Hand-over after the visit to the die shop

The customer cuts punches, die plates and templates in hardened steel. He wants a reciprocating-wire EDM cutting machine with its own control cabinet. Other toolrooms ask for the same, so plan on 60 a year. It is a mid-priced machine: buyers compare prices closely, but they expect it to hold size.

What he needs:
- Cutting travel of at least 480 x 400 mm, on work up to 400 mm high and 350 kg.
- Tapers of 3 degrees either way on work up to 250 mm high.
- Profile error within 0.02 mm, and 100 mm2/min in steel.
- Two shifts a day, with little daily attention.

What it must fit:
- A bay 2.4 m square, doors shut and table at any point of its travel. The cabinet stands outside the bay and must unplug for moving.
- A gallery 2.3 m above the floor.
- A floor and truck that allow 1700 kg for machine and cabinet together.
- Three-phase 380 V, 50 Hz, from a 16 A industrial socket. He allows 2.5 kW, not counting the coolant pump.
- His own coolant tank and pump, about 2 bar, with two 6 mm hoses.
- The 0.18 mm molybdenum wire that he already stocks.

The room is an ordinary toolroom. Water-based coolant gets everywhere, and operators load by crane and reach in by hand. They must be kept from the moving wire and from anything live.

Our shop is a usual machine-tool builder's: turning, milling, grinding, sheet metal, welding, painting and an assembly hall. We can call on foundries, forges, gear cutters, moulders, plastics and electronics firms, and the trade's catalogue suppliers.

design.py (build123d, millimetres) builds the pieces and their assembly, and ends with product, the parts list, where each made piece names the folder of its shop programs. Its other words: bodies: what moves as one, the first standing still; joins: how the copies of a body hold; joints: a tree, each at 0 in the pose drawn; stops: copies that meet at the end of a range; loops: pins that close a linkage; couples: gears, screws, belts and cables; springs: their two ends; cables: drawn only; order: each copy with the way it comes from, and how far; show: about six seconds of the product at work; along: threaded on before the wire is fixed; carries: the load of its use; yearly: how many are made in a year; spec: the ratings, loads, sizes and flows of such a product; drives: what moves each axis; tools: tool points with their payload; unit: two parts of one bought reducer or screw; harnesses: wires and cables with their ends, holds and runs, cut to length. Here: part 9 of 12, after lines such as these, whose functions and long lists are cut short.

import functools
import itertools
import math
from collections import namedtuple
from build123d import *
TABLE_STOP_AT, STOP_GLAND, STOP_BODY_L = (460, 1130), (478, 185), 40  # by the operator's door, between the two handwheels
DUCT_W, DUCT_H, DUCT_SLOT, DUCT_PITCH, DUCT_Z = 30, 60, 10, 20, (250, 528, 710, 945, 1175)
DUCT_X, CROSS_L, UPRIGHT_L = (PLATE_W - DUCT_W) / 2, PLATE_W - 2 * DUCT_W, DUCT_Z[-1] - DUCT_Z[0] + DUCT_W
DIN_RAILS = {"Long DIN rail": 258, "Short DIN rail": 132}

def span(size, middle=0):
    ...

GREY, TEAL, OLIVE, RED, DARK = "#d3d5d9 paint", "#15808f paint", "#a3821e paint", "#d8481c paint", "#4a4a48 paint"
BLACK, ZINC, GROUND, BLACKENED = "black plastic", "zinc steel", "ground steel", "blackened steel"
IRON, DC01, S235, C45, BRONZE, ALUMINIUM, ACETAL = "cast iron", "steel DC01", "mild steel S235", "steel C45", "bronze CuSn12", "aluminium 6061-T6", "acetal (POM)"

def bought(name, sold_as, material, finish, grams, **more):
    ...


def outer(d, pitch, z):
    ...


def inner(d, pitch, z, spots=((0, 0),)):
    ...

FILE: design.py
for piece, kind in (("Reversing switch", "face in the middle, 5 mm, PNP NO"), ("Overtravel switch", "face at one end, 5 mm, PNP NC")):
    bought(piece, f"inductive proximity switch, flat block form, {kind} 24 V, M8 plug at the back", "PBT-GF30", "#33312e plastic", 60)
bought("Weld stud", "weld stud M5 x 10", S235, "copper", 2, threads=outer(5, 0.8, (-10, 0)))
for piece, sold_as, colour in (("Start button", "push button", "#1c8a46"), ("Stop button", "push button", "#c8281e"), ("Emergency stop", "emergency stop button", "#c8281e")):
    bought(piece, f"{sold_as} 22 mm, 230 V 3 A", "PA6", f"{colour} plastic", 45, threads=outer(22, 1.5, (-40, 0)))
bought("Stop legend", "legend disc 60 for an emergency stop", "PVC", "#e8641e plastic", 3)
bought("Table emergency stop", "emergency stop button 22 mm, 1 NC, sealed IP67 with M12 socket, 24 V 2 A", "PA6", "#c8281e plastic", 60, threads=outer(22, 1.5, (-STOP_BODY_L, 0)))
bought("Table stop legend", "yellow legend disc 60 for an emergency stop", "PVC", "#e8c814 plastic", 3)
bought("Table stop nut", "sealing panel nut M22 x 1.5", "PA6", BLACK, 2, threads=inner(22, 1.5, (0, 4)))
bought("Keyboard", "compact USB keyboard 5 V", "ABS", "#26282a plastic", 380, threads=inner(4, 0.7, (0, 6), [(x, 0) for x in span(200)]))
bought("Mouse pad", "self-adhesive mouse pad 108 x 102", "PVC", "#3a3b3d plastic", 14)
bought("Mouse", "compact USB mouse 5 V", "ABS", BLACK, 65)
PALE, SLATE = "#dcdcd6 plastic", "#8d9094 plastic"
for piece, length in (("Upright duct", UPRIGHT_L), ("Cross duct", CROSS_L)):
    bought(piece, f"slotted wiring duct {DUCT_W} x {DUCT_H}, {length} long", "PVC", SLATE, round(0.2 * length))
    bought(f"{piece} cover", f"cover for a wiring duct {DUCT_W} wide, {length} long", "PVC", SLATE, round(0.08 * length))
for piece, length in DIN_RAILS.items():
    bought(piece, f"top-hat rail 35 x 7.5, EN 60715, {length} long", "galvanised steel DX51D", ZINC, round(0.36 * length))
for piece, *data in (
        ("Main breaker", "miniature circuit breaker, 3 poles, 400 V C10 A", "PA6", PALE, 300),
        ("Transformer breaker", "miniature circuit breaker, 2 poles, 400 V D2 A", "PA6", PALE, 200),
        ("Control breaker", "miniature circuit breaker, 1 pole, 230 V C2 A", "PA6", PALE, 100),
        ("Contactor", "contactor 400 V 9 A, 4 poles, coil 24 V 3 W with suppressor", "PA6", "#3a3d42 plastic", 225),
        ("Motor protector", "motor protection circuit breaker for transformers, 3 poles, 400 V, 1 to 1.6 A", "PA6", "#3a3d42 plastic", 260),
        ("Pump starter", "motor starter with overload protection, 3 poles, 400 V, 0.2 to 2.4 A, coil 24 V 1 W", "PA6", "#3a3d42 plastic", 210),
        ("Drive supply", "DIN rail power supply 3 x 380 V to 48 V 10 A", "aluminium", "aluminium", 1500),
        ("Control supply", "DIN rail power supply 220 V to 24 V 4 A", "aluminium", "aluminium", 600),
        ("Computer supply", "DIN rail power supply 220 V to 12 V 6 A", "aluminium", "aluminium", 550),
        ("Safety relay", "two-zone safety relay 24 V 3 W, six inputs, monitored start, two contacts 6 A, one instant and one delayed output", "PA6", "#e8c414 plastic", 190),
        ("Lift relay", "plug-in relay with socket, one changeover 250 V 12 A, coil 24 V 0.4 W", "PA6", "#2f62a8 plastic", 60),
        ("Potential terminal", "potential distribution terminal, 8 push-in clamps 2.5 mm2, 500 V 20 A", "PA6", "#a9abad plastic", 35),
        ("End stop", "snap-on end stop 6 for a top-hat rail", "PA6", SLATE, 7),
        ("Inverter", "frequency inverter 0.75 kW, 400 V, 2.3 A, with brake chopper, mains filter, safe torque off and isolated 24 V control terminals, 105 x 143 x 158", "ABS", "#2c2d30 plastic", 1300),
        ("Feed driver", "stepper driver 48 V 7.2 A peak, step and direction, 151 x 97 x 48", "aluminium", "black paint", 510),
        ("Taper driver", "stepper driver 48 V 4.2 A peak, step and direction, 118 x 75.5 x 34", "aluminium", "black paint", 250),
        ("Earth bar", "earth bar, 12 clamps 6 mm2", "brass C360", "brass", 190),
        ("Lift capacitor", "motor run capacitor 4 uF 450 V with twin tabs", "PP", BLACK, 45),
        ("Rectifier", "three-phase bridge rectifier module 50 A 800 V", "PBT-GF30", BLACK, 170),
        ("Power transistor", "power MOSFET IRFP4668, 200 V, TO-247", "epoxy moulding compound", BLACK, 6),
        ("Thermal pad", "insulating thermal pad for TO-247, 0.3 thick", "silicone", "#9a9da1 rubber", 0.3),
        ("Limiting resistor", "aluminium-housed power resistor, low inductance, 10 ohm 200 W, with leads and thermal cut-out", "aluminium", "aluminium", 620),
        ("Brake resistor", "aluminium-housed braking resistor 400 ohm 200 W, with leads", "aluminium", "aluminium", 620),
        ("Bobbin", "two-chamber bobbin for a 3UI 120 core, stack 42", "PA6-GF30", "#c9a53a plastic", 75),
        ("Bolt sleeve", "insulating sleeve with collar for M6, 8 x 47", "PA6-GF30", "#c9a53a plastic", 1.6),
        ("Terminal strip", "barrier terminal strip, 6 poles with star link, 600 V 15 A", "PA6", BLACK, 55),
        ("Control transformer", "control transformer 380 V to 220 V, 400 VA", "electrical steel M400-50A", "black paint", 5600),
        ("Filter fan", "snap-in filter fan 220 V 40 W, 180 m3/h, cut-out 224, blowing outward", "ABS", PALE, 1500),
        ("Inlet filter", "snap-in air filter with louvred grille and mat, IP54, cut-out 224", "ABS", PALE, 480),
        ("Door gasket", "self-adhesive hollow door gasket 12 x 14, 3.3 m", "rubber EPDM", "black rubber", 210),
        ("Computer", "fanless industrial computer 12 V 25 W, HDMI and USB, VESA 100", "aluminium", "black anodised", 900),
        ("Grommet", "rubber membrane grommet 24 x 20 x 1.5", "rubber", "black rubber", 1.3),
        ("Tie mount", "self-adhesive cable tie mount 19 x 19", "PA6", "white plastic", 0.8),
        ("Mains plug", "mains plug IEC 60309, 3P+E, 400 V 16 A", "PA6", "#c8281e plastic", 150),
        ("Lead hanger", "wall hanger for hoses and leads, saddle 150 x 70", DC01, GREY, 530)):
    bought(piece, *data)
